**Kick-off: enclosed robotic finishing cell**

Shops that print and cast metal parts still cut off supports and grind surfaces by hand. It is slow, dusty work that injures wrists and lungs. We will build an enclosed cell in which a six-axis arm finishes a part held by a two-axis positioner. We expect to sell 20 a year. This is a premium product: uptime and safety count for more than price.

**Work**
- Part with pallet: up to 400 kg, 900 mm across and 700 mm high, finished on all sides but its seat in one clamping.
- Parts arrive on an overhead crane, whose hook must set them straight onto the clamps.
- The arm carries 25 kg at its flange. Customers' tools fit ISO 9409-1-80-6-M8.
- At least 50 cutters and eight powered tools stay inside and are changed without an operator. Their coupling faces must stay clean.

**Site**
- The cell and its means of access, with the operator's controls in working position, fit a bay 5 m wide with 3.6 m clear height.
- Complete mass is at most 5 t. The site's truck has forks 160 x 60 mm at 950 mm centres.
- Supply: 400 V three-phase, 32 A; air at 7 to 10 bar.
- The customer's extraction unit has a 200 mm duct.

**People**
- Nobody can reach a moving axis. Every opening used in production stays locked until standstill.
- Dust and chips stay in the chamber. Up to 100 kg of debris is removed without anyone climbing in.
- All electrical and air equipment is serviced standing up, by one person with tools (1,500 N).

Processes and suppliers are open. Show me the torque budget for every axis, and say plainly what is still unproven.

The designer's answer:

## What a 400 kg part on a crane asks for

Three load cases size the machine:
- the part overhanging its support while it tilts
- 25 kg at the end of a level arm
- a crane rope that must hang over the middle of the table

The last one shapes the enclosure.

| Choice | Taken | Alternative, and why it loses |
|---|---|---|
| Arm's place | On the positioner's column | On the floor beside the table: the tilting part sweeps 1,370 of the 1,908 between bay wall and post line, leaving 538, while the turret with its motor turns in about 700. Under the roof, over the table: it blocks the crane |
| Positioner | Cradle held at one end | A second bearing would stand in the loading opening |
| Doors | Two L-shaped leaves, front and roof in one | Front-only doors stop the rope 720 short of the table's axis. One wide leaf would stand 420 past the left wall when open |
| Electrics | Module bolted to the right side | A separate cabinet needs floor space and exposed cable runs |

## Getting the hook over the table

Both leaves slide left on size 25 profile rails, one on the sill and one on the roof for each leaf. The right leaf travels 1,412 and tows the left one through its last 700. About 1,385 is then clear between the open door and the lock. The roof is open back to the rail beam, 1,205 from the front, so a rope reaches the table's axis at 720. The part enters over the sill and is set on five zero-point chucks.

## Tilting the part near its own centre

The tilt axis lies 238 above the table top. On 55 mm chucks, a 700 mm part has its centre 167 above the axis: 400 x 9.81 x 0.167 = 0.66 kN m. With the table top on the axis it would be 1.6 kN m.

Cradle and table, estimated at 280 kg about 230 below the axis, pull the other way with 0.63 kN m. The worst case is therefore a low, dense part. A steel disc 900 across and 80 high weighs 400 kg, and its centre lies 143 below the axis. It adds 0.56, giving 1.19; set 100 off centre, the total is √(1.19² + 0.39²) = 1.25 kN m.

The tilting part sweeps a radius of √(517² + 450²) = 685. That leaves 148 to the wall mats and about 175 to the debris tray.

| Axis | Holding need, N m | Rated, N m | Motor x ratio, N m |
|---|---|---|---|
| Tilt | 1,250 | 2,500 | 14.3 x 220 = 3,146 |
| Table, tilted 90°, part 100 off centre | 392 | 960 | 8 x 150 = 1,200 |
| J1 | acceleration only | 960 | 1,200 |
| J2, arm level | about 1,150 | 1,500 | 14.3 x 141 = 2,016 |
| J3 | about 430 | 700 | 8 x 121 = 968 |
| J4, J5, load alone, 278 from the wrist axis and 100 aside | 72 | 80 | 105 and 104 |
| J6, load 100 off axis | 25 | 32 | 0.8 x 50 = 40 |

For J2, the payload takes 25 x 9.81 x 1.863 = 457 N m. The rest is my estimate for the links. Every servo has a brake.

Part and cradle overhang the column's face by up to 750: 680 x 9.81 x 0.75 = 5.0 kN m. If only the rear pair of the six M16 foot screws held, 540 behind the front edge, each would carry 4.6 kN.

## An arm built around its cables

A catalogue arm would save development. I build ours because table and J1 share one reducer, tilt and J2 share one motor, and one controller drives all eight axes. The harness also rises from the column through J1's 52 bore; the bundle is about 45 across. From the elbow on, the tool lines run outside, through a spring retractor with 800 of stroke. They are clamped on the robot's side of the force sensor, so their pull doesn't reach the measurement.

## Clean tools, and chips that fall out

A rack of 4 x 14 pockets holds the cutters behind a polycarbonate shutter that lifts 850. Ten docks take the powered tools and a measuring head. Nine are on the right wall, under a lid that covers their coupling plates.

Liners slope at 42° behind the table, and chutes at 25° beside it, into a stainless tray. The tray draws out 940. With an estimated 55 kg of its own and 100 kg of debris it loads the slides with 1.5 kN, against 2.2 kN for the pair.

Both doors, the tray and the tool-store door each have a guard lock. Apart from their escape release, all four let go only at standstill.

## Making twenty a year

At this volume I avoid hard tooling. Patterns for five arm castings are the exception, because their hollow, curved shapes would waste much metal if milled.

| Pieces | Material | Process, and what it asks |
|---|---|---|
| Frame | S235 tube, main posts 100 x 100 x 6 | Sawn, jig-drilled, welded; square cuts |
| Walls, doors, cabinet | DC01, 2 mm | Laser and brake; pans shimmed into 3 mm gaps, then sealed |
| Column, cradle | S235 plate, mostly 10 and 25 mm | Laser, welded; reducer and arm seats faced 1 mm afterwards |
| Arm foot, turret, elbow | Cast iron | Sand cast, milled; 2° draft on foot and bosses |
| Lower arm, forearm | A356 | Sand cast, milled; lighter, since these are the longest links |
| Wrist housing, table | 6061-T6 | Milled; table routed from plate |
| Fork covers | PA12 | Powder printed |
| Treads, deck | 5052-H32, 3 mm | Punched and embossed |

Servos, reducers, rails, chucks, spindle, tool changer, locks and controls are bought.

## Building and servicing it

1. Weld and coat the frame; fit the rear, left and front walls and the tool store.
2. Bolt down the column, then add the cradle and the arm.
3. Close the right wall and roof, and fit the tray.
4. Equip the cabinet separately, crane it on and bolt it from inside. Split transits let cables pass with their plugs on.
5. Hang console and doors, and set the platform.

On every axis but J5 the output pins are pressed into the links on the bench, so no press force crosses a reducer's main bearings. The tilt and J1 motors are reached through a rear hatch. The cabinet's top doors end 2,995 above the floor. The platform's deck at 680 helps, but still leaves their upper locks 2,250 above it.

## Verdict on each target

The model that follows doesn't have the platform, lift table and standing place that standing service asks for, the hub seals that dust containment asks for, an air knife on the right chute, fork pockets under the cabinet module or an adapter for customers' tools, and mustn't be released without them.

| Target | Result |
|---|---|
| 400 kg, 900 x 700 | Torque and sweep met. The overhang on the tilt bearing (5 kN m) and, tilted 90°, on the table's (400 x 9.81 x 0.48 = 1.9 kN m) must be confirmed with the supplier, and so must the chucks' holding force with the part tilted and upside down |
| All sides in one clamping | To be tested with real tool paths |
| Crane loading | Met, with the arm turned aside |
| 25 kg at the flange | Holding not shown. The 72 of 80 N m on J4 and J5 leaves out the wrist's own weight and the retractor's 60 N, which pulls up to 153 from J5's axis and can add 60 x 0.153 = 9 there. Both totals have to be worked out for every pose; above 80, the axis needs a stronger drive or the load a shorter reach than 278. J5 keeps under 8 N m for cutting force at full load; the spindle stack weighs about 11 kg |
| ISO flange | Met at the arm's flange. It carries the force sensor and the changer, so a customer's tool takes their place or needs an adapter to the changer's plate. Such adapters have to be worked out, to come with the cell; with sensor and changer, their weight counts toward the 25 kg and their length toward J5's 278 |
| 50 cutters, eight tools | Places met: 56 pockets, and nine docks besides the measuring head's. Reach to every pocket and clean coupling faces to be tested |
| 5 m width, 3.6 m height | Met: 4.28 m and 3.19 m, with the console in front. It can swing past the left wall |
| 5 t | Met by estimate: 4.25 t |
| Forks | Met for the cell: pockets 190 x 90 inside, at 953 centres. Missed for the cabinet module, which has none and is craned. How its skid takes two at the same centres has to be worked out. Being narrow and 3 m high, the module must also be strapped to the truck's fork carriage |
| 32 A | Met: 16 + 7 + 2 = 25 A |
| Air, 7 to 10 bar | Pressure met: chucks and tools work at 6 bar. Flow to be tested |
| 200 mm duct | Met: the spigot is 200 in outside diameter |
| Locked openings | Provided; stopping times to be tested |
| Dust containment | Missed. Neither the tilt hub's 70 bore nor J1's 52 bore is sealed round its cables. For each, a split seal has to be worked out that sits at the turning end, so that the cables twist behind it. Containment is then to be tested |
| 100 kg debris | Slides met, clearing of the right chute missed. The 25° chutes may hold fine dust, and only the left one has an air knife. How a second one is held and fed on the right wall has to be worked out; it adds to the air flow to be tested |
| Standing service, 1,500 N | Missed. The top doors' upper locks are too high for many people, and the mains devices and most air devices are reached from the stair's treads. The robot controller stands 48 to 538 above the deck, so one kneels to it, and the rear narrow door opens only with the platform moved aside. A new platform has to be worked out, on castors that lift clear in use: rolled away, it leaves controller, mains devices, valves and that door to be served from the floor, and rolled forward, it brings the deck to the air service unit. Its deck and rails have to lie three steps higher, which leaves the upper locks 2,250 - 3 x 170 = 1,740 above it; the longer stair then stands out past the cabinet and needs a rail on both sides. The robot controller, 70 kg, can then no longer be slid out onto the deck, so a lift table then comes with the cell to take it. The cabinet's rear filters, up to 2,960 above the floor, the dock lid's actuator, at 2,480, and the roof lamps and left door's lock, over 3,000, need a standing place of their own, still to be worked out. Deck bars reach 26 MPa (1,500 x 850 / 4 / 12,500); the 3 mm deck over 256 gaps is to be load-tested |
| Uptime | Not shown: the lives of reducers, harness and hose pack have to be worked out for the customers' duty |
| Cost | Not costed |

One further weak spot is the platform's guard rail. It leaves 580 open under the knee rail and has no toe board. I accept neither for release until the site's access rules are checked. The new platform has to be worked out with a toe board 100 high along the open edges; it leaves 580 - 100 = 480 under the knee rail, where ISO 14122-3 allows 500.

design.py (build123d, millimetres) builds the pieces and their assembly, and ends with product, the parts list, where each made piece names the folder of its shop programs. Its other words: bodies: what moves as one, the first standing still; joins: how the copies of a body hold; joints: a tree, each at 0 in the pose drawn; stops: copies that meet at the end of a range; couples: gears, screws, belts and cables; followers: pushed along until they touch; cables: drawn only; order: each copy with the way it comes from, and how far; show: about six seconds of the product at work; carries: the load of its use; yearly: how many are made in a year; spec: the ratings, loads, sizes and flows of such a product; drives: what moves each axis; tools: tool points with their payload. Part 1 of 7:

FILE: design.py
"""Enclosed robotic finishing cell: a six-axis arm on a two-axis positioner behind two L-shaped sliding doors."""

import math
from collections import defaultdict, namedtuple

from build123d import *


X, Y, Z = Vector(1, 0, 0), Vector(0, 1, 0), Vector(0, 0, 1)
UP = (Align.CENTER, Align.CENTER, Align.MIN)

STEEL, SHEET, STAINLESS, GALVANISED = "mild steel S235", "steel DC01", "stainless steel 304", "galvanised steel DX51D"
ALU, ALU_SHEET, IRON, CAST_ALU = "aluminium 6061-T6", "aluminium 5052-H32", "cast iron", "aluminium A356"
BLACK, GREEN, BLUE = "#282828 paint", "#37864f paint", "#1d4080 paint"
GREY, PALE, SLATE, ZINC = "#8f8f8d paint", "#c9cfca paint", "#46464c plastic", "zinc steel"

PITCH = {3: 0.5, 4: 0.7, 5: 0.8, 6: 1, 8: 1.25, 10: 1.5, 12: 1.75, 16: 2, 20: 1.5, 22: 1.5, 24: 3}
CLEARANCE = {3: 3.4, 4: 4.5, 5: 5.5, 6: 6.6, 8: 9, 10: 11, 12: 13.5, 16: 17.5}
COUNTERBORE = {4: 8, 5: 10, 6: 11, 8: 15, 10: 18, 12: 20, 16: 26}
CAP_HEAD = {3: 5.5, 4: 7, 5: 8.5, 6: 10, 8: 13, 10: 16, 12: 18, 16: 24}
BUTTON_HEAD = {5: 9.5, 6: 10.5, 8: 14}
WASHER = {5: (5.3, 10, 1), 6: (6.4, 12, 1.6), 10: (10.5, 20, 2), 12: (13, 24, 2.5)}
RIVET_NUT = {4: (6, 8), 5: (7, 9), 6: (9, 11), 8: (11, 13)}  # hole, and length as set
DOWEL = {4: 4, 5: 4, 6: 6, 8: 6, 10: 8, 12: 10, 16: 10}  # beside screws of this size
SLEEVE = (6.4, 8, 18, 1.5, 11)  # bore, outside, flange, its height, and the hole that lets the plastic round it grow
CAP, BUTTON, DARK = "Cap screw", "Button screw", "Black screw"
LONGEST_FOLD = 2020

# ---------------------------------------------------------------- the parts list, filled in section by section

Section = namedtuple("Section", "w h wall r")
Bore = namedtuple("Bore", "at way d depth kind")  # kind: clear, sink (flat bottom), tap (through), blind (tapped) or pin (reamed)
Seat = namedtuple("Seat", "name what high hole")  # what lies under a screw's head
PIECES, PLACES, BORES, NUTS = {}, defaultdict(list), defaultdict(dict), defaultdict(list)
BODY, JOINS, FASTENINGS = {}, [], []
JOINTS, STOPS, COUPLES, DRIVES = [], [], [], []


def at(origin, z=Z, x=None):
    """A place: where a piece's origin, z axis and x axis lie."""
    return Location(Plane(origin, x_dir=x or (Y if abs(z.X) > 0.99 else X), z_dir=z))


def point(place, x=0, y=0, z=0):
    return (place * Location((x, y, z))).position


def direction(place, way):
    return point(place, *way) - place.position


def circle(place, d, angles, z=0):
    """Points on a bolt circle; angles is a list of degrees, or a count."""
    angles = [360 * (k + 0.5) / angles for k in range(angles)] if isinstance(angles, int) else angles
    return [point(place, d / 2 * math.cos(math.radians(a)), d / 2 * math.sin(math.radians(a)), z) for a in angles]


def listed(name, entry, places, body):
    PIECES.setdefault(name, entry)
    names = [f"{name}-{len(PLACES[name]) + k + 1}" for k in range(len(places))]
    PLACES[name] += places
    BODY.update(dict.fromkeys(names, body))
    return names if len(names) > 1 else names[0]


def made(name, material, finish, *places, body="frame", **more):
    return listed(name, {"folder": name.lower().replace(" ", "_"), "material": material, "finish": finish, **more}, places, body)


def bought(name, what, finish, *places, body="frame", **more):
    return listed(name, {"bought": what, "finish": finish, **more}, places, body)


def thread(d, z0, z1, male=True, pitch=None):
    return {"male": male, "d": d, "pitch": pitch or PITCH[d], "from": [0, 0, z0], "to": [0, 0, z1]}


def join(kind, copy, *others):
    JOINS.extend([copy, other, kind] for other in others)


def weld(copy, *others):
    join("weld", copy, *others)


def bore(copy, start, way, d, depth, kind="clear"):
    """Notes a hole, given in the product's frame, on the piece of that copy."""
    name, _, number = copy.rpartition("-")
    back = PLACES[name][int(number) - 1].inverse()
    start, way = (tuple(round(v, n) + 0.0 for v in p) for p, n in ((point(back, *start), 4), (direction(back, way), 8)))
    key, hole = (tuple(round(v, 2) for v in start + way), d), Bore(start, way, d, depth, kind)
    BORES[name][key] = max(hole, BORES[name].get(key, hole), key=lambda h: h.depth)


def washer(d):
    return Seat(f"Washer M{d}", f"ISO7089 M{d}", WASHER[d][2], CLEARANCE[d])


def sleeve(t):
    """Carries a screw's clamping force through a plastic sheet."""
    return Seat(f"Sleeve {t}", f"flanged steel spacer sleeve 8 x {t} for M6", SLEEVE[3], SLEEVE[4])


def rivet_nut(host, start, way, d, thick):
    hole, length = RIVET_NUT[d]
    nut = bought(f"Rivet nut M{d}", f"knurled steel rivet nut M{d} with flush head", ZINC, at(start, way), body=BODY[host], grams=round((hole ** 2 - d ** 2) * length / 162, 1), threads=[thread(d, THICK, length, False)])
    bore(host, start, way, hole, thick)
    join("crimp", nut, host)
    NUTS[host].append((nut, way))
    return nut


def fasten(head, d, length, points, way, *stack, sink=0, via=(), wider=0, under=None):
    """Screws at points on the first piece's face, set with medium thread lock on all that moves or shakes.
    stack: (copy, thickness) from the head on; the last one is tapped, or takes a rivet nut if it is thinner than the screw.
    via: the further moves from their holes to the open. wider: extra room in the first piece. under: a washer or sleeve."""
    standard, needs, (host, host_thick) = "ISO4762" if head == CAP else "ISO7380", {copy for copy, _ in stack}, stack[-1]
    seat, first_hole = (sink - under.high, under.hole) if under else (sink, CLEARANCE[d])
    screws, seats = [], []
    for start in map(Vector, points):
        screws.append(bought(f"{head} M{d}x{length}", f"{standard} M{d}x{length}", "blackened steel" if head == DARK else ZINC, at(start + way * seat, -way), body=BODY[host]))
        if under:
            seats.append(bought(under.name, under.what, ZINC, at(start + way * seat, way), body=BODY[host]))
        if sink:
            bore(stack[0][0], start, way, COUNTERBORE[d], sink, "sink")
        grip = 0
        for copy, thick in stack[:-1]:
            bore(copy, start + way * grip, way, CLEARANCE[d] if grip else first_hole + wider, thick)
            grip += thick
        deep = math.ceil(length + seat - grip + 1.5 * PITCH[d])
        if host_thick < d:
            needs.add(rivet_nut(host, start + way * grip, way, d, host_thick))
        elif deep + 3 * PITCH[d] + 0.3 * d + 1 < host_thick:
            bore(host, start + way * grip, way, d, deep, "blind")
        else:
            bore(host, start + way * grip, way, d, host_thick, "tap")
    FASTENINGS.extend((needs, {"put": some, "path": [-way * (length + sink + 2), *via]}) for some in (seats, screws) if some)


def dowel(spot, way, d, tight, loose, centre=None, after=()):
    """A pin that is pressed halfway into one piece, and locates the next; way leads from the one to the other. after: pieces that are welded on first.
    Where a spigot or a first pin gives the centre, it is a diamond pin, relieved toward that centre, which only clocks."""
    if centre is None:
        pin = bought(f"Dowel {d}x{2 * d}", f"ISO2338 {d}x{2 * d}", "steel", at(spot - way * d, way), body=BODY[tight])
    else:
        place = at(spot - way * d, way, way.cross(spot - centre).cross(way).normalized())
        pin = bought(f"Diamond pin {d}", f"diamond locating pin {d} mm, hardened and ground, m6 shank", "steel", place, body=BODY[tight], material="steel")
    for copy, into in ((tight, -way), (loose, way)):
        bore(copy, spot, into, d, math.ceil(1.3 * d + 3), "pin")
    join("press", pin, tight)
    FASTENINGS.append(({tight, *after}, {"put": [pin], "from": way, "travel": d + 2}))


def joint(name, kind, on, moves, where, axis, travel=None, **more):
    JOINTS.append({"name": name, "type": kind, "on": on, "moves": moves, "at": where, "axis": axis, **({"range": travel} if travel else {}), **more})


def stop(name, value, *between):
    STOPS.append({"joint": name, "at": value, "between": between})


# ---------------------------------------------------------------- features that many pieces share; each works on the open BuildPart


def drill(name):
    """All holes that the fastenings and cables ask of this piece."""
    sizes = defaultdict(list)
    for hole in BORES[name].values():
        sizes[hole.d, hole.depth].append(at(hole.at, Vector(hole.way), Plane((0, 0, 0), z_dir=hole.way).x_dir))
        if hole.kind == "blind":
            sizes[hole.d - PITCH[hole.d], hole.depth + 3 * PITCH[hole.d]].append(sizes[hole.d, hole.depth][-1])
    for (d, depth), spots in sizes.items():
        with Locations(*spots):
            Cylinder(d / 2, depth, align=UP, mode=Mode.SUBTRACT)


def block(x0, x1, y0, y1, z0, z1, r=0, mode=Mode.ADD):
    """A box between faces, its upright edges rounded by r."""
    with BuildSketch(Plane.XY.offset(z0)) as outline:
        with Locations(((x0 + x1) / 2, (y0 + y1) / 2)):
            RectangleRounded(x1 - x0, y1 - y0, r) if r else Rectangle(x1 - x0, y1 - y0)
    extrude(outline.sketch, z1 - z0, mode=mode)


def disc(d, z0, z1, x=0, y=0, mode=Mode.ADD, plane=Plane.XY):
    with Locations(plane.location * Location((x, y, z0))):
        Cylinder(d / 2, z1 - z0, align=UP, mode=mode)


def turned(*points, plane=Plane.XY, mode=Mode.ADD):
    """A profile of (diameter, z) points revolved about the plane's normal."""
    with BuildSketch(Plane(plane.origin, x_dir=plane.x_dir, z_dir=-plane.y_dir)) as profile:
        Polygon(*[(d / 2, z) for d, z in points], align=None)
    revolve(profile.sketch, Axis(plane.origin, plane.z_dir), mode=mode)


def prism(points, z0, z1, r=0, plane=Plane.XY, mode=Mode.ADD):
    with BuildSketch(plane.offset(z0)) as outline:
        Polygon(*points, align=None)
        if r:
            fillet(outline.vertices(), r)
    extrude(outline.sketch, z1 - z0, dir=plane.z_dir, mode=mode)


def sector(d0, d1, a0, a1, z0, z1, mode=Mode.ADD):
    """A stop dog, or the slot that it runs in."""
    with BuildSketch(Plane.XZ.rotated((0, 0, a0))) as profile:
        with Locations(((d0 + d1) / 4, (z0 + z1) / 2)):
            Rectangle((d1 - d0) / 2, z1 - z0)
    revolve(profile.sketch, Axis.Z, a1 - a0, mode=mode)


def strip(points, t, plane=Plane.XY):
    """The section of a bent sheet that lies to the left of the points; the inside radius is its thickness."""
    points = [Vector(p) for p in points]
    ways = [(b - a).normalized() for a, b in zip(points, points[1:])]
    with BuildSketch(plane) as section:
        with BuildLine():
            for side in (0, t):
                pen = points[0] + Z.cross(ways[0]) * side
                for corner, u, v in zip(points[1:-1], ways, ways[1:]):
                    turn = math.atan2(u.cross(v).Z, u.dot(v))
                    setback = (2 * t if turn > 0 else t) * math.tan(abs(turn) / 2)
                    start, end = corner - u * setback + Z.cross(u) * side, corner + v * setback + Z.cross(v) * side
                    if (start - pen).length > 1e-6:
                        Line(pen, start)
                    TangentArc(start, end, tangent=u)
                    pen = end
                Line(pen, points[-1] + Z.cross(ways[-1]) * side)
            for k in (0, -1):
                Line(points[k], points[k] + Z.cross(ways[k]) * t)
        make_face()
    return section.sketch


def flange(a, b, out, up, high, t):
    """Folds a leg up from the edge a to b of a sheet's outer face; it ends 2 t further out."""
    a, b = Vector(a), Vector(b)
    way = (b - a).normalized()
    if (b - a).length > LONGEST_FOLD:  # two legs with a relief between them
        flange(a, (a + b - way * t) / 2, out, up, high, t)
        a = (a + b + way * t) / 2
    section = strip([(0, 0), (2 * t, 0), (2 * t, high)], t, Plane(a, x_dir=out, z_dir=out.cross(up)))
    extrude(section, (b - a).length, dir=way)


def pan(w, h, t, left=0, right=0, bottom=0, top=0):
    """A panel, w by h over its flanges, with its outer face on z = 0 and its lower edge on the x axis."""
    x0, x1, y0, y1 = -w / 2 + 2 * t * bool(left), w / 2 - 2 * t * bool(right), 2 * t * bool(bottom), h - 2 * t * bool(top)
    block(x0, x1, y0, y1, 0, t)
    for high, x, out in ((left, x0, -X), (right, x1, X)):
        if high:
            flange((x, y0 + bool(bottom), 0), (x, y1 - bool(top), 0), out, Z, high, t)
    for high, y, out in ((bottom, y0, -Y), (top, y1, Y)):
        if high:
            flange((x0 + bool(left), y, 0), (x1 - bool(right), y, 0), out, Z, high, t)


def panel(name, w, h, t, **flanges):
    with BuildPart() as part:
        pan(w, h, t, **flanges)
        drill(name)
    return part.part


def plate(name, w, h, t, r=0):
    with BuildPart() as part:
        block(-w / 2, w / 2, -h / 2, h / 2, 0, t, r)
        drill(name)
    return part.part


def folded(name, points, t, width):
    with BuildPart() as part:
        extrude(strip(points, t), width, dir=Z)
        drill(name)
    return part.part


def tube(name, section, length, mitres=(0, 0)):
    """A sawn length of hollow section or flat bar along z."""
    spare = section.w if any(mitres) else 0
    with BuildPart() as part:
        with BuildSketch(Plane.XY.offset(-spare)):
            RectangleRounded(section.w, section.h, section.r) if section.r else Rectangle(section.w, section.h)
            if section.wall:
                RectangleRounded(section.w - 2 * section.wall, section.h - 2 * section.wall, section.r - section.wall, mode=Mode.SUBTRACT)
        extrude(amount=length + 2 * spare)
        if spare:
            for z, mitre, keep in zip((0, length), mitres, (Keep.TOP, Keep.BOTTOM)):
                split(bisect_by=Plane((0, 0, z), z_dir=(-math.tan(math.radians(mitre)), 0, 1)), keep=keep)
        drill(name)
    return part.part


def along_x(*start):
    return at(start, X, Y)


def along_y(*start):
    return at(start, Y, -X)


def facing(inward, *foot):
    """A wall panel standing on the middle of its lower edge, its flanges turned inward."""
    return at(foot, inward, Z.cross(inward))


def hexagon(across, z0, z1, mode=Mode.ADD):
    with BuildSketch(Plane.XY.offset(z0)) as outline:
        RegularPolygon(across / 2, 6, major_radius=False)
    extrude(outline.sketch, z1 - z0, mode=mode)


def make_cap_screw(d, length):
    head = CAP_HEAD[d]
    with BuildPart() as part:
        turned((0, -length), (d - 1, -length), (d, 0.5 - length), (d, 0), (head, 0), (head, 0.9 * d), (head - 0.2 * d, d), (0, d))
        hexagon(0.8 * d, 0.45 * d, d, Mode.SUBTRACT)
    return part.part


def make_button_screw(d, length):
    head, high = BUTTON_HEAD[d], 0.55 * d
    with BuildPart() as part:
        turned((0, -length), (d - 1, -length), (d, 0.5 - length), (d, 0), (head, 0), (head, 0.15 * high), (0.9 * head, 0.4 * high), (0.8 * d, high), (0, high))
        hexagon(0.6 * d, 0.35 * high, high, Mode.SUBTRACT)
    return part.part


def studs(points, way, sheet, *stack):
    """Press-in studs, flush with the outside of a 2 mm sheet, with a lock nut on the last piece of the stack."""
    pressed, nuts = [], []
    for start in map(Vector, points):
        pressed.append(bought("Stud M5x20", "STUD M5x20", PIECES[sheet.rpartition("-")[0]]["finish"], at(start, way), body=BODY[sheet]))
        bore(sheet, start, way, 5, SKIN)
        join("press", pressed[-1], sheet)
        grip = SKIN
        for copy, thick in stack:
            bore(copy, start + way * grip, way, 7 if "bought" in PIECES[copy.rpartition("-")[0]] else 6, math.ceil(thick) if "gasket" in copy else thick)
            grip += thick
        nuts.append(bought("Lock nut M5", "ISO7040 M5", ZINC, at(start + way * grip, way), body=BODY[sheet]))
    FASTENINGS.append(({sheet}, {"put": pressed, "from": -way, "travel": 22}))
    FASTENINGS.append(({sheet, *(copy for copy, _ in stack)}, {"put": nuts, "from": way, "travel": 60}))


def grommet(sheet, start, way, d, t=2, after=(), via=(), over=0):
    """A cable's hole in a sheet, with its rubber edge. after: pieces that come only once the sheet's weldment is coated. over: how far the cut runs past a sloping sheet."""
    copy = bought(f"Grommet {d}x{t}", f"rubber grommet for a hole of {d} in {t} mm sheet", "black rubber", at(start, way), body=BODY[sheet], material="rubber EPDM", grams=round(d / 4))
    bore(sheet, Vector(start) - way * over, way, d, t + 2 * over)
    FASTENINGS.append(({sheet, *after}, {"put": [copy], "path": [-way * 12, *via]}))


def make_grommet(d, t):
    with BuildPart() as part:
        turned((d - 8, -3), (d + 6, -3), (d + 6, 0), (d, 0), (d, t), (d + 3, t), (d, t + 3), (d - 8, t + 3))
    return part.part


def make_dowel(d, length):
    with BuildPart() as part:
        disc(d, 0, length)
        chamfer(part.edges().filter_by(GeomType.CIRCLE), d / 10)
    return part.part


def make_diamond_pin(d):
    with BuildPart() as part:
        turned((0, 0), (0.8 * d, 0), (d, d / 10), (d, d), (d - 0.02, d), (d - 0.02, 1.9 * d), (0.8 * d, 2 * d), (0, 2 * d))
        for side in (-1, 1):  # two narrow lands are left
            prism([(side * d * x, d * y) for x, y in ((0.03, 0.6), (0.36, 0), (0.03, -0.6), (0.6, -0.6), (0.6, 0.6))], d, 2 * d, mode=Mode.SUBTRACT)
    return part.part


def make_stud(length):
    with BuildPart() as part:
        turned((0, 0), (5, 0), (5, length - 0.6), (3.8, length), (0, length))
    return part.part


def nut(d, across, high):
    with BuildPart() as part:
        hexagon(across, 0, high)
        disc(d, 0, high, mode=Mode.SUBTRACT)
    return part.part


def ring(outside, inside, high):
    with BuildPart() as part:
        disc(outside, 0, high)
        disc(inside, 0, high, mode=Mode.SUBTRACT)
    return part.part


def make_lock_nut_m5():
    with BuildPart() as part:
        add(nut(5, 8, 4.7))
        turned((5, 4.7), (7.5, 4.7), (6.4, 6.2), (5, 6.2))
    return part.part


def make_rivet_nut(d):
    hole, length = RIVET_NUT[d]
    with BuildPart() as part:  # without its sunk rim and the fold that setting raises behind the sheet
        turned((d + 0.2, 0), (hole, 0), (hole, length - 0.5), (hole - 1, length), (d, length), (d, THICK), (d + 0.2, THICK))
    return part.part


def make_washer(d):
    inside, outside, high = WASHER[d]
    return ring(outside, inside, high)


def make_sleeve(t):
    inside, outside, rim, high, _ = SLEEVE
    with BuildPart() as part:
        turned((inside, 0), (rim, 0), (rim, high), (outside, high), (outside, high + t), (inside, high + t))
    return part.part


# ================================================================ base and frame: one MIG weldment, coated after welding

WIDTH, CABINET, DEPTH, ROOF = 2720, 580, 2220, 3068
SKIN, THICK = 2, 3
POST_PLATE = 6
POST, BASE_BEAM, FORK = Section(100, 100, 6, 9), Section(100, 180, 6, 12), Section(200, 100, 5, 10)
ROOF_BEAM, RAIL_BEAM, BAR = Section(120, 80, 6, 9), Section(200, 80, 6, 9), Section(50, 50, 3, 5)
FLAT, PAD, RIB = Section(30, 6, 0, 0), Section(100, 25, 0, 0), Section(20, 20, 2, 4)
SKID, BASE = 140, 320  # underside and top of the base beams
FLOOR = BASE + THICK
SILL, LINER_RAIL, WAIST = 910, 1530, 2360  # middles of the cross members
CEILING = ROOF - ROOF_BEAM.h
DOOR_POST, ROOF_TIE, RAIL_BEAM_Y = 1030, 1025, 1305
SPAN_X, SPAN_Y = WIDTH - 2 * POST.w, DEPTH - 2 * POST.w
FRONT, REAR, LEFT, RIGHT = POST.w / 2, DEPTH - POST.w / 2, POST.w / 2, WIDTH - POST.w / 2
FORKS, FORK_SCREW = (1147, 2100), 115
FOOT_BLOCK, FOOT_X = (160, 100, 100), (196, WIDTH - 196)
CENTRE, COLUMN_BOLT_X = 1860, 340  # the positioner's axis, and its feet to each side
COLUMN_Y = (1470, 2090)

base_mid = (SKID + BASE) / 2
base_beams = made("Base beam", STEEL, BLACK, along_x(THICK, FRONT, base_mid), at((WIDTH - THICK, REAR, base_mid), -X, -Y))
side_bases = made("Cross beam", STEEL, BLACK, along_y(LEFT, POST.w, base_mid), at((RIGHT, DEPTH - POST.w, base_mid), -Y, X))
cross_beams = made("Cross beam", STEEL, BLACK, *[along_y(x, POST.w, base_mid) for x in (560, CENTRE - COLUMN_BOLT_X, CENTRE + COLUMN_BOLT_X)])
beam_caps = made("Beam cap", STEEL, BLACK, *[along_x(x, y, base_mid) for y in (FRONT, REAR) for x in (0, WIDTH - THICK)])
fork_tubes = made("Fork tube", STEEL, BLACK, *[along_y(x, 0, SKID - FORK.h / 2) for x in FORKS])
fork_tabs = made("Fork tab", STEEL, BLACK, *[at((x + side * FORK_SCREW, y, 60), Z, way) for y, way in ((FLAT.h / 2, X), (DEPTH - FLAT.h / 2, -X)) for x in FORKS for side in (-1, 1)])
foot_blocks = made("Foot block", STEEL, BLACK, *[at((x, y, SKID - FOOT_BLOCK[2]), Z, way) for y, way in ((FRONT, X), (REAR, -X)) for x in FOOT_X])
floors = made("Front floor plate", STEEL, BLACK, at((WIDTH / 2, POST.w + SPAN_Y / 4, BASE))), made("Rear floor plate", STEEL, BLACK, at((WIDTH / 2, POST.w + SPAN_Y * 0.75, BASE)))
column_pads = made("Column pad", STEEL, BLACK, *[along_y(CENTRE + side * COLUMN_BOLT_X, COLUMN_Y[0], FLOOR + PAD.h / 2) for side in (-1, 1)])
console_post, lock_post = made("Console post", STEEL, BLACK, at((LEFT, FRONT, BASE))), made("Lock post", STEEL, BLACK, at((RIGHT, FRONT, BASE)))
rear_posts = made("Rear post", STEEL, BLACK, at((LEFT, REAR, BASE)), at((RIGHT, REAR, BASE)))
sill = made("Sill beam", STEEL, BLACK, along_x(POST.w, FRONT, SILL))
door_post = made("Door post", STEEL, BLACK, at((DOOR_POST, FRONT, SILL + POST.w / 2)))
front_waist = made("Front waist beam", STEEL, BLACK, along_x(POST.w, FRONT, WAIST))
side_waists = made("Side waist beam", STEEL, BLACK, along_y(LEFT, POST.w, WAIST), at((RIGHT, DEPTH - POST.w, WAIST), -Y, X))
liner_rail, rear_waist, rear_top = made("Rear beam", STEEL, BLACK, *[along_x(POST.w, REAR, z) for z in (LINER_RAIL, WAIST, ROOF - POST.w / 2)])
roof_mid = ROOF - ROOF_BEAM.h / 2
left_top, right_top = made("Side top beam", STEEL, BLACK, *[along_y(x, POST.w, roof_mid) for x in (ROOF_BEAM.w / 2, WIDTH - ROOF_BEAM.w / 2)])  # drilled for either side
rail_beam = made("Rail beam", STEEL, BLACK, along_x(ROOF_BEAM.w, RAIL_BEAM_Y, roof_mid))
front_tie = made("Front roof tie", STEEL, BLACK, along_y(ROOF_TIE, POST.w, roof_mid))
rear_tie = made("Rear roof tie", STEEL, BLACK, along_y(ROOF_TIE, RAIL_BEAM_Y + RAIL_BEAM.w / 2, roof_mid))
front_top = made("Front top beam", STEEL, BLACK, along_x(ROOF_BEAM.w, POST.w + ROOF_BEAM.w / 2, roof_mid))
posts = [console_post, lock_post, *rear_posts, door_post]
post_caps = made("Post cap", STEEL, BLACK, *[at((x, y, ROOF - THICK)) for x, y in ((LEFT, FRONT), (RIGHT, FRONT), (LEFT, REAR), (RIGHT, REAR), (DOOR_POST, FRONT))])

for k, beam in enumerate(base_beams):
    weld(beam, *side_bases, *cross_beams, *fork_tubes, *beam_caps[2 * k:2 * k + 2], *foot_blocks[2 * k:2 * k + 2], *posts[2 * k:2 * k + 2])
for k, tab in enumerate(fork_tabs):
    weld(tab, fork_tubes[k // 2 % 2])
for floor in floors:
    weld(floor, *side_bases, *cross_beams)
weld(floors[1], *column_pads)
weld(sill, console_post, lock_post, door_post)
weld(front_waist, console_post, door_post)
for beam in (liner_rail, rear_waist, rear_top):
    weld(beam, *rear_posts)
for k, top in enumerate((left_top, right_top)):
    weld(top, posts[k], rear_posts[k], rail_beam)
    weld(side_waists[k], posts[k], rear_posts[k])
weld(front_tie, door_post, rail_beam, front_top)
weld(rear_tie, rail_beam, rear_top)
weld(front_top, left_top)
for post, cap in zip(posts, post_caps):
    weld(post, cap)


def make_base_beam():
    return tube("Base beam", BASE_BEAM, WIDTH - 2 * THICK)


def make_cross_beam():
    return tube("Cross beam", BASE_BEAM, SPAN_Y)


def make_beam_cap():
    return plate("Beam cap", BASE_BEAM.w, BASE_BEAM.h, THICK, BASE_BEAM.r)


def make_fork_tube():
    return tube("Fork tube", FORK, DEPTH)


def make_fork_tab():
    return tube("Fork tab", FLAT, 60)


FOOT_SECTION = Section(*FOOT_BLOCK[:2], 0, 0)


def make_foot_block():
    return tube("Foot block", FOOT_SECTION, FOOT_BLOCK[2])


def make_front_floor_plate():
    with BuildPart() as part:
        block(60 - WIDTH / 2, WIDTH / 2 - 60, -SPAN_Y / 4, SPAN_Y / 4, 0, THICK)
        block(APRON_X - WIDTH / 2, WIDTH / 2 - 120, GUIDE_Y[0] - POST.w - SPAN_Y / 4, 0, 0, THICK)  # carries the drawer's guides onto the base beam
        drill("Front floor plate")
    return part.part


def make_rear_floor_plate():
    return plate("Rear floor plate", WIDTH - 120, SPAN_Y / 2, THICK)


def make_column_pad():
    return tube("Column pad", PAD, COLUMN_Y[1] - COLUMN_Y[0])


def make_console_post():
    return tube("Console post", POST, ROOF - THICK - BASE)


def make_lock_post():
    return tube("Lock post", POST, ROOF - THICK - BASE)


def make_rear_post():
    return tube("Rear post", POST, ROOF - THICK - BASE)


def make_sill_beam():
    return tube("Sill beam", POST, SPAN_X)


def make_door_post():
    return tube("Door post", POST, ROOF - THICK - SILL - POST.w / 2)


def make_front_waist_beam():
    return tube("Front waist beam", POST, DOOR_POST - 1.5 * POST.w)


def make_side_waist_beam():
    return tube("Side waist beam", POST, SPAN_Y)


def make_rear_beam():
    return tube("Rear beam", POST, SPAN_X)


def make_side_top_beam():
    return tube("Side top beam", ROOF_BEAM, SPAN_Y)


def make_rail_beam():
    return tube("Rail beam", RAIL_BEAM, WIDTH - 2 * ROOF_BEAM.w)


def make_front_roof_tie():
    return tube("Front roof tie", ROOF_BEAM, RAIL_BEAM_Y - RAIL_BEAM.w / 2 - POST.w)


def make_rear_roof_tie():
    return tube("Rear roof tie", ROOF_BEAM, DEPTH - POST.w - RAIL_BEAM_Y - RAIL_BEAM.w / 2)


def make_front_top_beam():
    return tube("Front top beam", ROOF_BEAM, ROOF_TIE - 1.5 * ROOF_BEAM.w)


def make_post_cap():
    return plate("Post cap", POST.w, POST.h, THICK, POST.r)


# ---------------------------------------------------------------- feet, skirts and lifting blocks

SKIRT_Z, SKIRT_CUT = 15, 62
LIFT, LIFT_Z, LIFT_SCREWS = (160, 115, 20), 83, (110, 50)
LIFT_LUG, LUG_SLANT = (104, 68, 15, 30), 60  # length, height, thickness, shackle hole
FOOT_LIFT = SKID - FOOT_BLOCK[2]


def levelling_feet(blocks):
    feet = []
    for copy in blocks:
        foot = PLACES["Foot block"][int(copy.rpartition("-")[2]) - 1].position
        bore(copy, foot, Z, 24, FOOT_BLOCK[2], "tap")
        feet.append(bought("Levelling foot", "levelling foot M24 x 80 with lock nut, 15 kN", ZINC, at(foot - Z * FOOT_LIFT), grams=1100, threads=[thread(24, FOOT_LIFT, 100)]))
    return feet


feet = levelling_feet(foot_blocks)
skirts = made("Long skirt", STEEL, BLACK, *[at((0, y, 0), -Y, X) for y in (0, DEPTH + THICK)])
side_skirt = made("Side skirt", STEEL, BLACK, at((20, DEPTH / 2, (SKIRT_Z + SKID) / 2), X, Y))
weld(side_skirt, side_bases[0])
lift_blocks, lift_lugs = [], []
for k, (y, way) in enumerate(((-THICK, Y), (DEPTH + THICK, -Y))):
    for n, (x, side) in enumerate((x, side) for x in FORKS for side in (-1, 1)):
        fasten(BUTTON, 6, 12, [(x + side * FORK_SCREW, y, 88)], way, (skirts[k], THICK), (fork_tabs[4 * k + n], FLAT.h))
    for n, x in enumerate(FOOT_X):
        lift_blocks.append(made("Lifting block", STEEL, ZINC, facing(-way, x, y, LIFT_Z)))
        corners = [Vector(x + i * LIFT_SCREWS[0] / 2, y, LIFT_Z + j * LIFT_SCREWS[1] / 2) - way * LIFT[2] for i in (-1, 1) for j in (-1, 1)]
        fasten(CAP, 12, 40, corners, way, (lift_blocks[-1], LIFT[2]), (skirts[k], THICK), (foot_blocks[2 * k + n], FOOT_BLOCK[1]), sink=10)
        slant = Vector((1 - 2 * n) * math.cos(math.radians(LUG_SLANT)), 0, math.sin(math.radians(LUG_SLANT)))
        lift_lugs.append(made("Lifting lug", STEEL, ZINC, at(Vector(x, y, LIFT_Z) - way * LIFT[2], slant.cross(-way), slant) * Pos(0, 0, -LIFT_LUG[2] / 2)))
        weld(lift_blocks[-1], lift_lugs[-1])


def make_levelling_foot():
    with BuildPart() as part:
        turned((0, 0), (90, 0), (90, 8), (40, 14), (24, 14), (24, 98), (21, 100), (0, 100))
        hexagon(30, 14, 24)
        hexagon(36, FOOT_LIFT - 12, FOOT_LIFT)  # its lock nut, drawn in one with it
    return part.part


def skirt(name, length, pockets=()):
    with BuildPart() as part:
        prism([(0, SKID), (0, SKIRT_Z + SKIRT_CUT), (SKIRT_CUT, SKIRT_Z), (length - SKIRT_CUT, SKIRT_Z), (length, SKIRT_Z + SKIRT_CUT), (length, SKID)], 0, THICK)
        for x in pockets:
            block(x - FORK.w / 2 + FORK.wall, x + FORK.w / 2 - FORK.wall, SKID - FORK.h + FORK.wall, SKID + 20, 0, THICK, 5, Mode.SUBTRACT)
        drill(name)
    return part.part


def make_long_skirt():
    return skirt("Long skirt", WIDTH, FORKS)


def make_side_skirt():
    return plate("Side skirt", SPAN_Y, SKID - SKIRT_Z, THICK)


def make_lifting_block():
    return plate("Lifting block", *LIFT, 8)


def make_lifting_lug():
    length, high, t, hole = LIFT_LUG
    with BuildPart() as part:
        with BuildSketch() as outline:
            Trapezoid(length, high, 72, align=(Align.CENTER, Align.MIN))
            fillet(outline.vertices().group_by(Axis.Y)[-1], 35)
            with Locations((0, high / 2)):
                Circle(hole / 2, mode=Mode.SUBTRACT)
        extrude(amount=t)
    return part.part


# ================================================================ wall panels: pans that lie flush in the frame, screwed from inside
# Each is 3 smaller than its opening at the sides and the top. It is shimmed under its screws there, and the gap is filled with sealant.

LIP, LIP_SCREW, GAP, SEAM, SHIM_D = 40, 26, 3, (9, 16), 18  # seam: from and to, behind the outer face
BAY = 700  # where the tool bay ends
HALF = POST.w / 2
MAT, MAT_TOP = (450, 750, 25), 2200  # two rows on each side pan; one above the corner liner
REAR_SCREWS = (-1170, -390, 390, 1170)
OPENINGS, CUTOUTS = {}, defaultdict(list)
sealant = bought("Seam sealant", "polyurethane seam sealant, a bead round each pan and in each joint of the liners", "black rubber", Location(), material="rubber PU", grams=1360)


def shimmed(copy, spots, way, inward, member, via):
    for spot in spots:
        shim = bought("Shim", f"steel shim washer 6.6 x {SHIM_D}, {GAP} thick or chosen to fit", ZINC, at(spot + way * SKIN, way), grams=5)
        FASTENINGS.append(({copy}, {"put": [shim], "path": [inward * 30, *via]}))
        fasten(BUTTON, 6, 12, [spot], way, (copy, SKIN), (shim, GAP), (member, POST.wall), via=via)


def sealed_pan(name, inward, middle, width, z0, z1):
    OPENINGS[name], place = (width, z1 - z0), facing(inward, *middle, z0)
    copy = made(name, SHEET, BLACK, place)
    join("glue", sealant, copy)
    return copy


def wall_panel(name, inward, middle, width, z0, z1, below, above, offsets, via=()):
    """A pan between two members of the frame."""
    copy = sealed_pan(name, inward, middle, width, z0, z1)
    spots = [Vector(*middle, 0) + inward * LIP_SCREW + Z.cross(inward) * u for u in offsets]
    fasten(BUTTON, 6, 12, [p + Z * (z0 + SKIN) for p in spots], -Z, (copy, SKIN), (below, POST.wall), via=[Z * 170, *via])
    shimmed(copy, [p + Z * (z1 - GAP - SKIN) for p in spots], Z, inward, above, via)
    return copy


def cut_out(host, middle, w, h):
    """An opening in a pan, given by its middle in the product's frame."""
    name, _, number = host.rpartition("-")
    CUTOUTS[name].append((*tuple(point(PLACES[name][int(number) - 1].inverse(), *middle))[:2], w, h))


def wall_pan(name, bottom=LIP):
    w, h = OPENINGS[name]
    with BuildPart() as part:
        pan(w - 2 * GAP, h - GAP, SKIN, left=LIP, right=LIP, bottom=bottom, top=LIP)
        for x, y, wide, high in CUTOUTS[name]:
            block(x - wide / 2, x + wide / 2, y - high / 2, y + high / 2, 0, SKIN, 2, Mode.SUBTRACT)
        drill(name)
    return part.part


def make_seam_sealant():
    with BuildPart() as part:
        for name, (w, h) in OPENINGS.items():
            u, v = w / 2, w / 2 - GAP
            prism([(-u, 0), (-v, 0), (-v, h - GAP), (v, h - GAP), (v, 0), (u, 0), (u, h), (-u, h)], *SEAM, plane=Plane(PLACES[name][0]))
        liner_beads()
    return part.part


def make_shim():
    return ring(SHIM_D, CLEARANCE[6], GAP)


bay_mid, strip_mid = (POST.w + BAY) / 2, (BAY + DOOR_POST - HALF) / 2
kick_panel = wall_panel("Kick panel", Y, (bay_mid, 0), BAY - POST.w, BASE, SILL - HALF, base_beams[0], sill, (-200, 200), [Y * 250])
bay_panel = wall_panel("Bay panel", Y, (bay_mid, 0), BAY - POST.w, SILL + HALF, WAIST - HALF, sill, front_waist, (-200, 120), [Y * 250])
narrow_panel = wall_panel("Narrow panel", Y, (strip_mid, 0), DOOR_POST - HALF - BAY, SILL + HALF, WAIST - HALF, sill, front_waist, (-80, 80), [Y * 250])
STORE_SEAM = 1500
side_panels, side_uppers, mats = [], [], []
for k, (x, inward, top, upper, pans) in enumerate((
        (0, X, left_top, "Upper side panel", (("Store panel", POST.w, STORE_SEAM, [420]), ("Short side panel", STORE_SEAM, DEPTH - POST.w, [1810]))),
        (WIDTH, -X, right_top, "Upper gland panel", (("Side panel", POST.w, DEPTH / 2, [379, 831]), ("Gland panel", DEPTH / 2, DEPTH - POST.w, [1389, 1841]))))):
    for name, y0, y1, mat_ys in pans:
        side_panels.append(wall_panel(name, inward, (x, (y0 + y1) / 2), y1 - y0, BASE, WAIST - HALF, side_bases[k], side_waists[k], ((y0 - y1) / 2 + 150, (y1 - y0) / 2 - 150), [inward * 150]))
        mats.append([bought("Acoustic mat", f"mineral wool mat {MAT[2]} mm, foil faced, {MAT[0]} x {MAT[1]}", "#8d8f90 paint", facing(inward, x + inward.X * SKIN, y, MAT_TOP - MAT[1] / 2 - row * (MAT[1] + 1)), grams=680)
                     for y in mat_ys for row in range(1 if name == "Gland panel" else 2)])
        join("glue", side_panels[-1], *mats[-1])
    side_uppers.append(wall_panel(upper, inward, (x, DEPTH / 2), SPAN_Y, WAIST + HALF, CEILING, side_waists[k], top, (-840, 0, 840), [inward * 200]))
rear_panels = [
    wall_panel("Lower rear panel", -Y, (WIDTH / 2, DEPTH), SPAN_X, BASE, LINER_RAIL - HALF, base_beams[1], liner_rail, REAR_SCREWS, [-Y * 100]),
    wall_panel("Middle rear panel", -Y, (WIDTH / 2, DEPTH), SPAN_X, LINER_RAIL + HALF, WAIST - HALF, liner_rail, rear_waist, REAR_SCREWS, [-Y * 250, -X * 40]),
    wall_panel("Upper rear panel", -Y, (WIDTH / 2, DEPTH), SPAN_X, WAIST + HALF, ROOF - POST.w, rear_waist, rear_top, REAR_SCREWS, [-Y * 100])]
# Through this hatch and the column's open back, the tilt and J1 motors are plugged in and changed
COLUMN_HATCH, HATCH_LAP, HATCH_AT = (470, 1000), 25, facing(-Y, CENTRE, DEPTH + SKIN, 925)
column_hatch = made("Column hatch", SHEET, BLACK, HATCH_AT)
cut_out(rear_panels[0], HATCH_AT.position, *[side - 2 * HATCH_LAP for side in COLUMN_HATCH])
fasten(BUTTON, 6, 12, [point(HATCH_AT, side * (COLUMN_HATCH[0] - HATCH_LAP) / 2, v) for side in (-1, 1) for v in range(-480, 481, 320)], -Y, (column_hatch, SKIN), (rear_panels[0], SKIN))
SPIGOT, SPIGOT_AT = (200, 2, 80), (1150, DEPTH, 1950)  # takes a 200 mm extraction duct
spigot = made("Extraction spigot", STEEL, BLACK, at(SPIGOT_AT, Y))
bore(rear_panels[1], SPIGOT_AT, -Y, SPIGOT[0] - 2 * SPIGOT[1] - 2, SKIN)
weld(spigot, rear_panels[1])

HEAD_COVER, HEAD_COVER_AT, HEAD_SCREWS = (304, 540), facing(Y, 441, -SKIN, 2698), (268, 255)
head_panel = sealed_pan("Head panel", Y, ((POST.w + DOOR_POST - HALF) / 2, 0), DOOR_POST - HALF - POST.w, WAIST + HALF, ROOF)
for x, way, post in ((POST.w + GAP + SKIN, -X, console_post), (DOOR_POST - HALF - GAP - SKIN, X, door_post)):
    shimmed(head_panel, [Vector(x, LIP_SCREW, z) for z in (2530, 2870)], way, Y, post, [Y * 250])
head_cover = made("Head cover", SHEET, BLACK, HEAD_COVER_AT)
cut_out(head_panel, HEAD_COVER_AT.position, *[side - 70 for side in HEAD_COVER])
fasten(BUTTON, 6, 12, [point(HEAD_COVER_AT, side * HEAD_SCREWS[0] / 2, k * HEAD_SCREWS[1]) for side in (-1, 1) for k in (-1, 0, 1)], Y, (head_cover, SKIN), (head_panel, SKIN))

# The panel under the sill is the front of the debris drawer.
DRAWER_PANEL, PULL, PULL_X, PULL_Z = (WIDTH - POST.w - BAY - 4, SILL - HALF - RIB.h - BASE - 3), (130, 64), 384, 758
drawer_mid = (BAY + WIDTH - POST.w) / 2
sill_strip = made("Sill strip", STEEL, BLACK, along_x(BAY, RIB.w / 2, SILL - HALF - RIB.h / 2))  # lets the drawer pass under the right door
weld(sill_strip, sill)
drawer_panel = made("Drawer panel", SHEET, BLACK, facing(Y, drawer_mid, 0, BASE + 1), body="drawer")
pulls = bought("Recessed pull", "recessed pull 130 x 64", "#c8c8c8 plastic", *[facing(Y, drawer_mid + side * PULL_X, 0, PULL_Z) for side in (-1, 1)], body="drawer", grams=60, inside="#303030 plastic")
for side, pull in zip((-1, 1), pulls):
    fasten(BUTTON, 5, 12, [(drawer_mid + side * PULL_X + u, -3, PULL_Z) for u in (-57, 57)], Y, (pull, 3), (drawer_panel, SKIN))


def make_kick_panel():
    return wall_pan("Kick panel")


def make_bay_panel():
    return wall_pan("Bay panel")


def make_narrow_panel():
    return wall_pan("Narrow panel")


def make_side_panel():
    return wall_pan("Side panel")


def make_gland_panel():
    return wall_pan("Gland panel")


def make_upper_side_panel():
    return wall_pan("Upper side panel")


def make_upper_gland_panel():
    return wall_pan("Upper gland panel")


def make_lower_rear_panel():
    return wall_pan("Lower rear panel")


def make_middle_rear_panel():
    return wall_pan("Middle rear panel")


def make_upper_rear_panel():
    return wall_pan("Upper rear panel")


def make_store_panel():
    return wall_pan("Store panel")


def make_short_side_panel():
    return wall_pan("Short side panel")


def make_column_hatch():
    return plate("Column hatch", *COLUMN_HATCH, SKIN, 5)


def make_acoustic_mat():
    return plate("Acoustic mat", *MAT)


def make_extraction_spigot():
    with BuildPart() as part:
        disc(SPIGOT[0], 0, SPIGOT[2])
        disc(SPIGOT[0] - 2 * SPIGOT[1], 0, SPIGOT[2], mode=Mode.SUBTRACT)
    return part.part


def make_head_panel():
    return wall_pan("Head panel", 20)


def make_head_cover():
    return plate("Head cover", *HEAD_COVER, SKIN, 3)


def make_sill_strip():
    return tube("Sill strip", RIB, WIDTH - POST.w - BAY)


def make_drawer_panel():
    with BuildPart() as part:
        pan(*DRAWER_PANEL, SKIN, left=LIP, right=LIP, top=LIP)
        for x in (-PULL_X, PULL_X):
            block(x - 49, x + 49, PULL_Z - BASE - 24, PULL_Z - BASE + 22, 0, SKIN, 6, Mode.SUBTRACT)
        drill("Drawer panel")
    return part.part


def make_recessed_pull():
    with BuildPart() as part:
        block(-PULL[0] / 2, PULL[0] / 2, -PULL[1] / 2, PULL[1] / 2, -3, 0, 8)
        block(-48, 48, -22, 22, 0, 24, 6)
        block(-43, 43, -16, 16, -3, 21, 5, Mode.SUBTRACT)
        drill("Recessed pull")
    return part.part


# ================================================================ roof sheets and the lamps under their slots

ROOF_EDGE, ROOF_REAR = 88, DEPTH - 65
LAMP, LAMP_X, LAMP_Y, LAMP_SCREWS = (95, 580), (838, 2466), (515, 1745), (172, 160)  # screws: across, and their pitch
LEFT_ROOF_X, RIGHT_ROOF_X = (ROOF_EDGE, ROOF_TIE - 25), (ROOF_TIE + 25, WIDTH - ROOF_EDGE)
ROOF_SHEETS = {"Front roof sheet": (*LEFT_ROOF_X, 0, RAIL_BEAM_Y - 85, LAMP_X[0], LAMP_Y[0]),
               "Left roof sheet": (*LEFT_ROOF_X, RAIL_BEAM_Y + 85, ROOF_REAR, LAMP_X[0], LAMP_Y[1]),
               "Right roof sheet": (*RIGHT_ROOF_X, RAIL_BEAM_Y + 85, ROOF_REAR, LAMP_X[1], LAMP_Y[1])}
roofs = [made(name, SHEET, BLACK, at((x0, y0, ROOF))) for name, (x0, _, y0, *_) in ROOF_SHEETS.items()]
lamps = []
for sheet, (*_, x, y) in zip(roofs, ROOF_SHEETS.values()):
    lamps.append(bought("Chamber lamp", "sealed LED machine lamp 24 V 24 W, IP67", "#f2f2f2 plastic", at((x, y, ROOF)), grams=1500))
    fasten(BUTTON, 5, 12, [(x + side * LAMP_SCREWS[0] / 2, y + k * LAMP_SCREWS[1], ROOF + SKIN) for side in (-1, 1) for k in range(-1, 3)], -Z, (sheet, SKIN), (lamps[-1], 35))
fasten(BUTTON, 5, 12, [(LAMP_X[0] + side * LAMP_SCREWS[0] / 2, LAMP_Y[0] - 2 * LAMP_SCREWS[1], ROOF + SKIN) for side in (-1, 1)], -Z, (roofs[0], SKIN), (front_top, ROOF_BEAM.wall))
for sheet, beam, spots in (
        (0, left_top, [(103, y) for y in (182, 500, 818, 1136)]), (0, front_top, [(x, 145) for x in (138, 398, 658)] + [(661, 190)]), (0, front_tie, [(982, y) for y in (182, 659, 1136)]),
        (1, left_top, [(103, y) for y in (1463, 1774, 2085)]), (1, rear_top, [(x, 2138) for x in (140, 403, 666, 929)]), (1, rear_tie, [(982, y) for y in (1463, 1774, 2085)]),
        (2, rear_tie, [(1068, y) for y in (1441, 1656, 1871, 2086)]), (2, rear_top, [(1134 + 284 * k, 2138) for k in range(6)]), (2, right_top, [(WIDTH - 103, y) for y in (1441, 1656, 1871, 2086)])):
    fasten(BUTTON, 6, 12, [(x, y, ROOF + SKIN) for x, y in spots], -Z, (roofs[sheet], SKIN), (beam, ROOF_BEAM.wall))
roof_stiffener = made("Roof stiffener", STEEL, BLACK, along_y(661, 325, ROOF - FLAT.h / 2))
fasten(BUTTON, 6, 12, [(661, 350 + 160 * k, ROOF + SKIN) for k in range(3)], -Z, (roofs[0], SKIN), (roof_stiffener, FLAT.h))
fasten(BUTTON, 6, 12, [(1560, 1655, ROOF + SKIN)], -Z, (roofs[2], SKIN))  # these three blank spare threads
fasten(BUTTON, 6, 12, [(x, DEPTH - 20, ROOF) for x in (1560, 2138)], -Z, (rear_top, POST.wall))


def roof_sheet(name):
    x0, x1, y0, y1, x, y = ROOF_SHEETS[name]
    with BuildPart() as part:
        block(0, x1 - x0, 0, y1 - y0, 0, SKIN, 2)
        block(x - x0 - LAMP[0] / 2, x - x0 + LAMP[0] / 2, y - y0 - LAMP[1] / 2, y - y0 + LAMP[1] / 2, 0, SKIN, 3, Mode.SUBTRACT)
        drill(name)
    return part.part


def make_front_roof_sheet():
    return roof_sheet("Front roof sheet")


def make_left_roof_sheet():
    return roof_sheet("Left roof sheet")


def make_right_roof_sheet():
    return roof_sheet("Right roof sheet")


def make_roof_stiffener():
    return tube("Roof stiffener", FLAT, 370)


def make_chamber_lamp():
    with BuildPart() as part:
        block(-96, 96, -LAMP[1] / 2 - 4, 2 * LAMP_SCREWS[1] + 15, -35, 0, 8)
        drill("Chamber lamp")
    return part.part


# ================================================================ sliding doors on size 25 profile rails

GUIDE = "profile rail guide size 25"
RAIL, RAIL_START, RAIL_LENGTH, RAIL_PITCH = (23, 22), 10, 2700, 120
CARRIAGE, CARRIAGE_SCREWS, CARRIAGE_PITCH = (84, 48, 36), 35, 362
DOOR_STOP = (52, 23, 10)

WINDOW, WINDOW_R, PANE, PANE_LAP = (525, 1270), 30, 6, 18
GASKET, GASKET_SET = 3, 2.4  # as cut, and as the nuts squeeze it
# lips: how deep the left one is on the front and on the roof, and where that ends; feet: the lengths of the flange under the sill rail
Door = namedtuple("Door", "x0 x1 face z0 top rear sill roof carriage travel window window_z lips feet eyes")
LEFT_DOOR = Door(992, 1825, -38, 925, 3140, 1280, 941, 1240, 1048, 700, 1404, 1731, (30, 64, 1222), (), ((1141, 45), (1622, 45), (1381, 487)))
RIGHT_DOOR = Door(1785, 2604, -72, 848, 3186, 1390, 880, 1355, 1840, 1412, 2190, 1720, (26, 38, 1386), ((1790, 2599),), ((1946, -15), (2426, -15), (2186, 426)))
DOOR_PLAY = 3  # between a door's flanges and the frame
SPACER = (60, CARRIAGE[1])
SHORT_SPACER, TALL_SPACER = -RIGHT_DOOR.face - SKIN - CARRIAGE[2], RIGHT_DOOR.top - SKIN - ROOF - CARRIAGE[2]
RIB_Z, RIB_START, RIB_LENGTH, DOOR_LIP, UPRIGHT_Z, TOW_Z = (1010, 2480), 25, 762, 26, (1000, 2900), 2770
HANDLE_X, HANDLE_Z, HANDLE_PITCH = 2547, 1485, 680
POCKET, POCKET_AT = (114, 590, 25), (2453, 430)


def rail_screws(rail, points, way, support):
    # Each rail is set true on shims under its screws. These and its other holes, which are plugged, are left out here
    fasten(CAP, 6, 20 if support[1] >= 6 else 25, points, way, (rail, RAIL[1]), support, sink=9)


def sliding_door(name, door):
    body, parts = name.lower(), defaultdict(list)
    skin = made(name, SHEET, GREEN, at((door.x0, door.face, door.z0)), body=body)
    xs = [door.carriage + k * CARRIAGE_PITCH for k in range(3)]
    ends = (xs[0] - door.travel - (CARRIAGE[0] + DOOR_STOP[0]) / 2, xs[-1] + (CARRIAGE[0] + DOOR_STOP[0]) / 2)
    holes = [RAIL_START + 30 + k * RAIL_PITCH for k in range(23)]
    sill_rail, roof_rail = bought("Door rail", GUIDE, "steel", at((RAIL_START, 0, door.sill), -Y, X), at((RAIL_START, door.roof, ROOF)), grams=8600)
    for support, some in ((console_post, holes[:1]), (sill, [x for x in holes[1:-1] if x not in ends]), (lock_post, holes[-1:])):
        rail_screws(sill_rail, [(x, -RAIL[1], door.sill) for x in some], Y, (support, POST.wall))
    for support, some in ((left_top, holes[:1]), (rail_beam, holes[1:-1]), (right_top, holes[-1:])):
        rail_screws(roof_rail, [(x, door.roof, ROOF + RAIL[1]) for x in some], -Z, (support, ROOF_BEAM.wall))
    for x in xs:
        for place, out, gap in ((at((x, 0, door.sill), -Y, X), -Y, -door.face), (at((x, door.roof, ROOF)), Z, door.top - ROOF)):
            carriage = bought("Rail carriage", GUIDE, "steel", place, body=body, grams=450)
            parts["carriages"].append(carriage)
            space = gap - SKIN - CARRIAGE[2]
            stack = [(skin, SKIN), (carriage, 24)]
            if space:
                spacer = made("Short spacer" if space == SHORT_SPACER else "Tall spacer", ALU, "aluminium", place * Pos(0, 0, CARRIAGE[2]), body=body)
                stack.insert(1, (spacer, space))
                parts["spacers"].append(spacer)
            length = {0: 12, SHORT_SPACER: 45, TALL_SPACER: 90}[space]
            fasten(CAP if space == TALL_SPACER else BUTTON, 6, length, [point(place, side * CARRIAGE_SCREWS / 2, CARRIAGE_SCREWS / 2, gap) for side in (-1, 1)], -out, *stack, under=washer(6))
    # A screen behind the roof carriages closes the door's hollow top
    back = door.roof + SPACER[1] / 2
    parts["screen"] = made(name + " screen", SHEET, GREEN, at((0, 0, ROOF + DOOR_PLAY)), body=body)
    for x, spacer in zip(xs, parts["spacers"][-3:] if door is LEFT_DOOR else parts["spacers"][1::2]):
        fasten(BUTTON, 5, 12, [(x, back + SKIN, ROOF + CARRIAGE[2] + SHORT_SPACER / 2)], -Y, (parts["screen"], SKIN), (spacer, SPACER[1]))
    fasten(BUTTON, 8, 12, [(x, y, door.top) for x, y in door.eyes], -Z, (skin, SKIN))  # they blank the threads for the eye bolts that the door is hung by
    for x in ends:
        support = lock_post if x > WIDTH - POST.w else sill
        parts["stops"].append(bought("Door stop", "rail end stop with steel core and polyurethane buffer, M6", "#8a8a8a plastic", at((x, -RAIL[1], door.sill), -Y, X), grams=45))
        fasten(BUTTON, 6, 45, [(x, -RAIL[1] - DOOR_STOP[2], door.sill)], Y, (parts["stops"][-1], DOOR_STOP[2]), (sill_rail, RAIL[1]), (support, POST.wall))
    start, inner = door.x0 + RIB_START, door.face + SKIN
    levels = (*RIB_Z, TOW_Z) if door is LEFT_DOOR else RIB_Z
    parts["ribs"] = made("Door rib", STEEL, GREEN, *[along_x(start, inner + RIB.w / 2, z) for z in levels], along_x(start, 900, door.top - SKIN - RIB.w / 2), body=body)
    parts["uprights"] = made("Door upright", STEEL, GREEN, *[at((x, inner + RIB.h / 2, UPRIGHT_Z[0])) for x in (start - RIB.w / 2, start + RIB_LENGTH + RIB.w / 2)], body=body)
    weld(skin, *parts["ribs"], *parts["uprights"])
    for upright in parts["uprights"]:
        weld(upright, *parts["ribs"][:-1])
    middle = at((door.window, inner, door.window_z), Y, -X)
    gasket = made("Window gasket", "rubber EPDM", "#1c4a86 rubber", middle, body=body)
    pane = bought("Window", "machine safety window, glass-faced polycarbonate 6 mm", "clear", middle * Pos(0, 0, GASKET_SET), body=body, material="PC", grams=6200)
    retainer = made("Window frame", SHEET, GREEN, middle * Pos(0, 0, GASKET_SET + PANE), body=body)
    studs([point(middle, i * (WINDOW[0] / 2 + PANE_LAP + 12), v, -SKIN) for i in (-1, 1) for v in (-570, -190, 190, 570)], Y, skin, (gasket, GASKET_SET), (pane, PANE), (retainer, SKIN))
    joint(body, "slide", "frame", body, (xs[1], -RAIL[1], door.sill), -X, [0, door.travel])
    stop(body, 0, parts["carriages"][4], parts["stops"][1])
    stop(body, door.travel, parts["carriages"][0], parts["stops"][0])
    return {**parts, "skin": skin, "rails": [sill_rail, roof_rail], "glazing": [gasket, pane, retainer]}


left_door, right_door = sliding_door("Left door", LEFT_DOOR), sliding_door("Right door", RIGHT_DOOR)
# The right door's uprights tow the left door by a dog, open and shut. It is welded to the left door's upright, in line with a rib
DOG, DOG_REACH, BUFFER = 20, 32, (20, 15)
DOG_AT = Vector(LEFT_DOOR.x0 + RIB_START + RIB_LENGTH + RIB.w, LEFT_DOOR.face + SKIN, TOW_Z - DOG / 2)
dog_y = DOG_AT.Y - DOG_REACH + BUFFER[0] / 2
tow_dog = made("Tow dog", STEEL, GREEN, at(DOG_AT), body="left door")
weld(tow_dog, left_door["uprights"][1])
buffers = bought("Door buffer", "polyurethane buffer 20 x 15 on a steel plate with M6 stud", "#c9b98a plastic", at((LEFT_DOOR.x1, dog_y, TOW_Z), -X), at((LEFT_DOOR.x1 + DOG, dog_y, TOW_Z), X),
                 body="left door", grams=15, threads=[thread(6, 0, -8)])
bore(tow_dog, (LEFT_DOOR.x1, dog_y, TOW_Z), X, 6, DOG, "tap")
FOLLOWERS = [{"joint": "left door", "between": [buffers[1], right_door["uprights"][1]], "toward": -1}]  # no spring shuts it: the other upright pushes it home
cheek = made("Door cheek", SHEET, GREEN, at((RIGHT_DOOR.x1, 0, 0), X, Y), body="right door")
cheek_spots = [(RIGHT_DOOR.face + 15, 3142 - 248 * k) for k in range(10)] + [(249 + 279 * k, RIGHT_DOOR.top - 15) for k in range(-1, 5)]
fasten(BUTTON, 5, 12, [(RIGHT_DOOR.x1 + SKIN, y, z) for y, z in cheek_spots], -X, (cheek, SKIN), (right_door["skin"], SKIN))
handle = bought("Door handle", "tubular handle 30 x 770, aluminium, M8", "#e6e6e6 paint", at((HANDLE_X, RIGHT_DOOR.face, HANDLE_Z)), body="right door", grams=650)
fasten(BUTTON, 8, 12, [(HANDLE_X, RIGHT_DOOR.face + SKIN, HANDLE_Z + side * HANDLE_PITCH / 2) for side in (-1, 1)], -Y, (right_door["skin"], SKIN), (handle, 50))
roof_pocket = made("Roof pocket", SHEET, GREEN, at((POCKET_AT[0], POCKET_AT[1] + POCKET[1] / 2 + 35, RIGHT_DOOR.top - SKIN), -Y, X), body="right door")
fasten(BUTTON, 5, 12, [(POCKET_AT[0] + side * 75, POCKET_AT[1] + 156 * k, RIGHT_DOOR.top) for side in (-1, 1) for k in range(-2, 3)], -Z, (right_door["skin"], SKIN), (roof_pocket, SKIN))

# The shut door laps a jamb on the post, and its cheek presses a sponge seal on the jamb and another on the roof, each by 2.
JAMB, JAMB_Y, SEAL, ROOF_SEAL = Section(10, 30, 0, 0), 9, (6, 10), (7, 8)
POST_FACE, SILL_TOP, CHEEK_LAP, NOTCH_Y = WIDTH - POST.w, SILL + HALF, 22, LEFT_DOOR.roof - 50
# A cover roofs both sill rails and their carriages across the whole opening, and sheds into the chamber. The left door's lowest rib overhangs its edge
SILL_COVER, COVER_Y, COVER_PITCH = (LEFT_DOOR.x0 + 4, POST_FACE - JAMB.w - 1), (LEFT_DOOR.face + SKIN + DOOR_PLAY, 25, 60), math.radians(15)  # y: its edge, its bend, its heel
SEAL_FOOT = SILL_TOP + 12
jamb = made("Door jamb", ALU, "aluminium", at((POST_FACE - JAMB.w / 2, JAMB_Y, SILL_TOP)))
fasten(BUTTON, 5, 16, [(POST_FACE - JAMB.w, 16, z) for z in range(1010, ROOF, 500)], X, (jamb, JAMB.w), (lock_post, POST.wall))
cheek_seals = bought("Cheek seals", "set of self-adhesive sponge seals 10 x 6 and 7 x 8, EPDM", "black rubber", Location(), material="foam EPDM", grams=70)
join("glue", cheek_seals, jamb, right_top)
sill_cover = made("Sill cover", STEEL, BLACK, along_x(SILL_COVER[0], 0, 0))
fasten(DARK, 5, 10, [(1130 + 350 * k, COVER_Y[2] - 15, SILL_TOP + THICK) for k in range(5)], -Z, (sill_cover, THICK), (sill, POST.wall))


def under_cover(y):
    return Vector(y, SILL_TOP + (COVER_Y[1] - y) * math.tan(COVER_PITCH))


# Each door and the drawer put a tongue into a guard lock of their own
GUARD_LOCK, TONGUE, TONGUE_BAR, TONGUE_GAP = (40, 40, 180), (3, 20, 34), Section(20, 40, 0, 0), 8  # tongue: thickness, width, length
LOCK_AT, TONGUE_Z = {"door": (50, RIB_Z[0] - 25), "drawer": (72, 600)}, 25
LOCK_FACE, TONGUE_BAR_LENGTH = POST_FACE - GUARD_LOCK[0], {"door": 120, "short": 40}
LEFT_LOCK_AT = along_x(1820, RAIL_BEAM_Y - RAIL_BEAM.w / 2 - GUARD_LOCK[0] / 2, 3040)


def guard_lock(place, host, wall):
    """It lies with its x face on the host."""
    lock = bought("Guard lock", "guard lock 24 V 8 W, spring locked, 2000 N, with two monitored contacts and escape release", "#c0281e plastic", place, grams=500)
    fasten(BUTTON, 6, 45, [point(place, -GUARD_LOCK[0] / 2, 0, v) for v in (60, 160)], direction(place, X), (lock, GUARD_LOCK[0]), (host, wall), sink=2)
    return lock
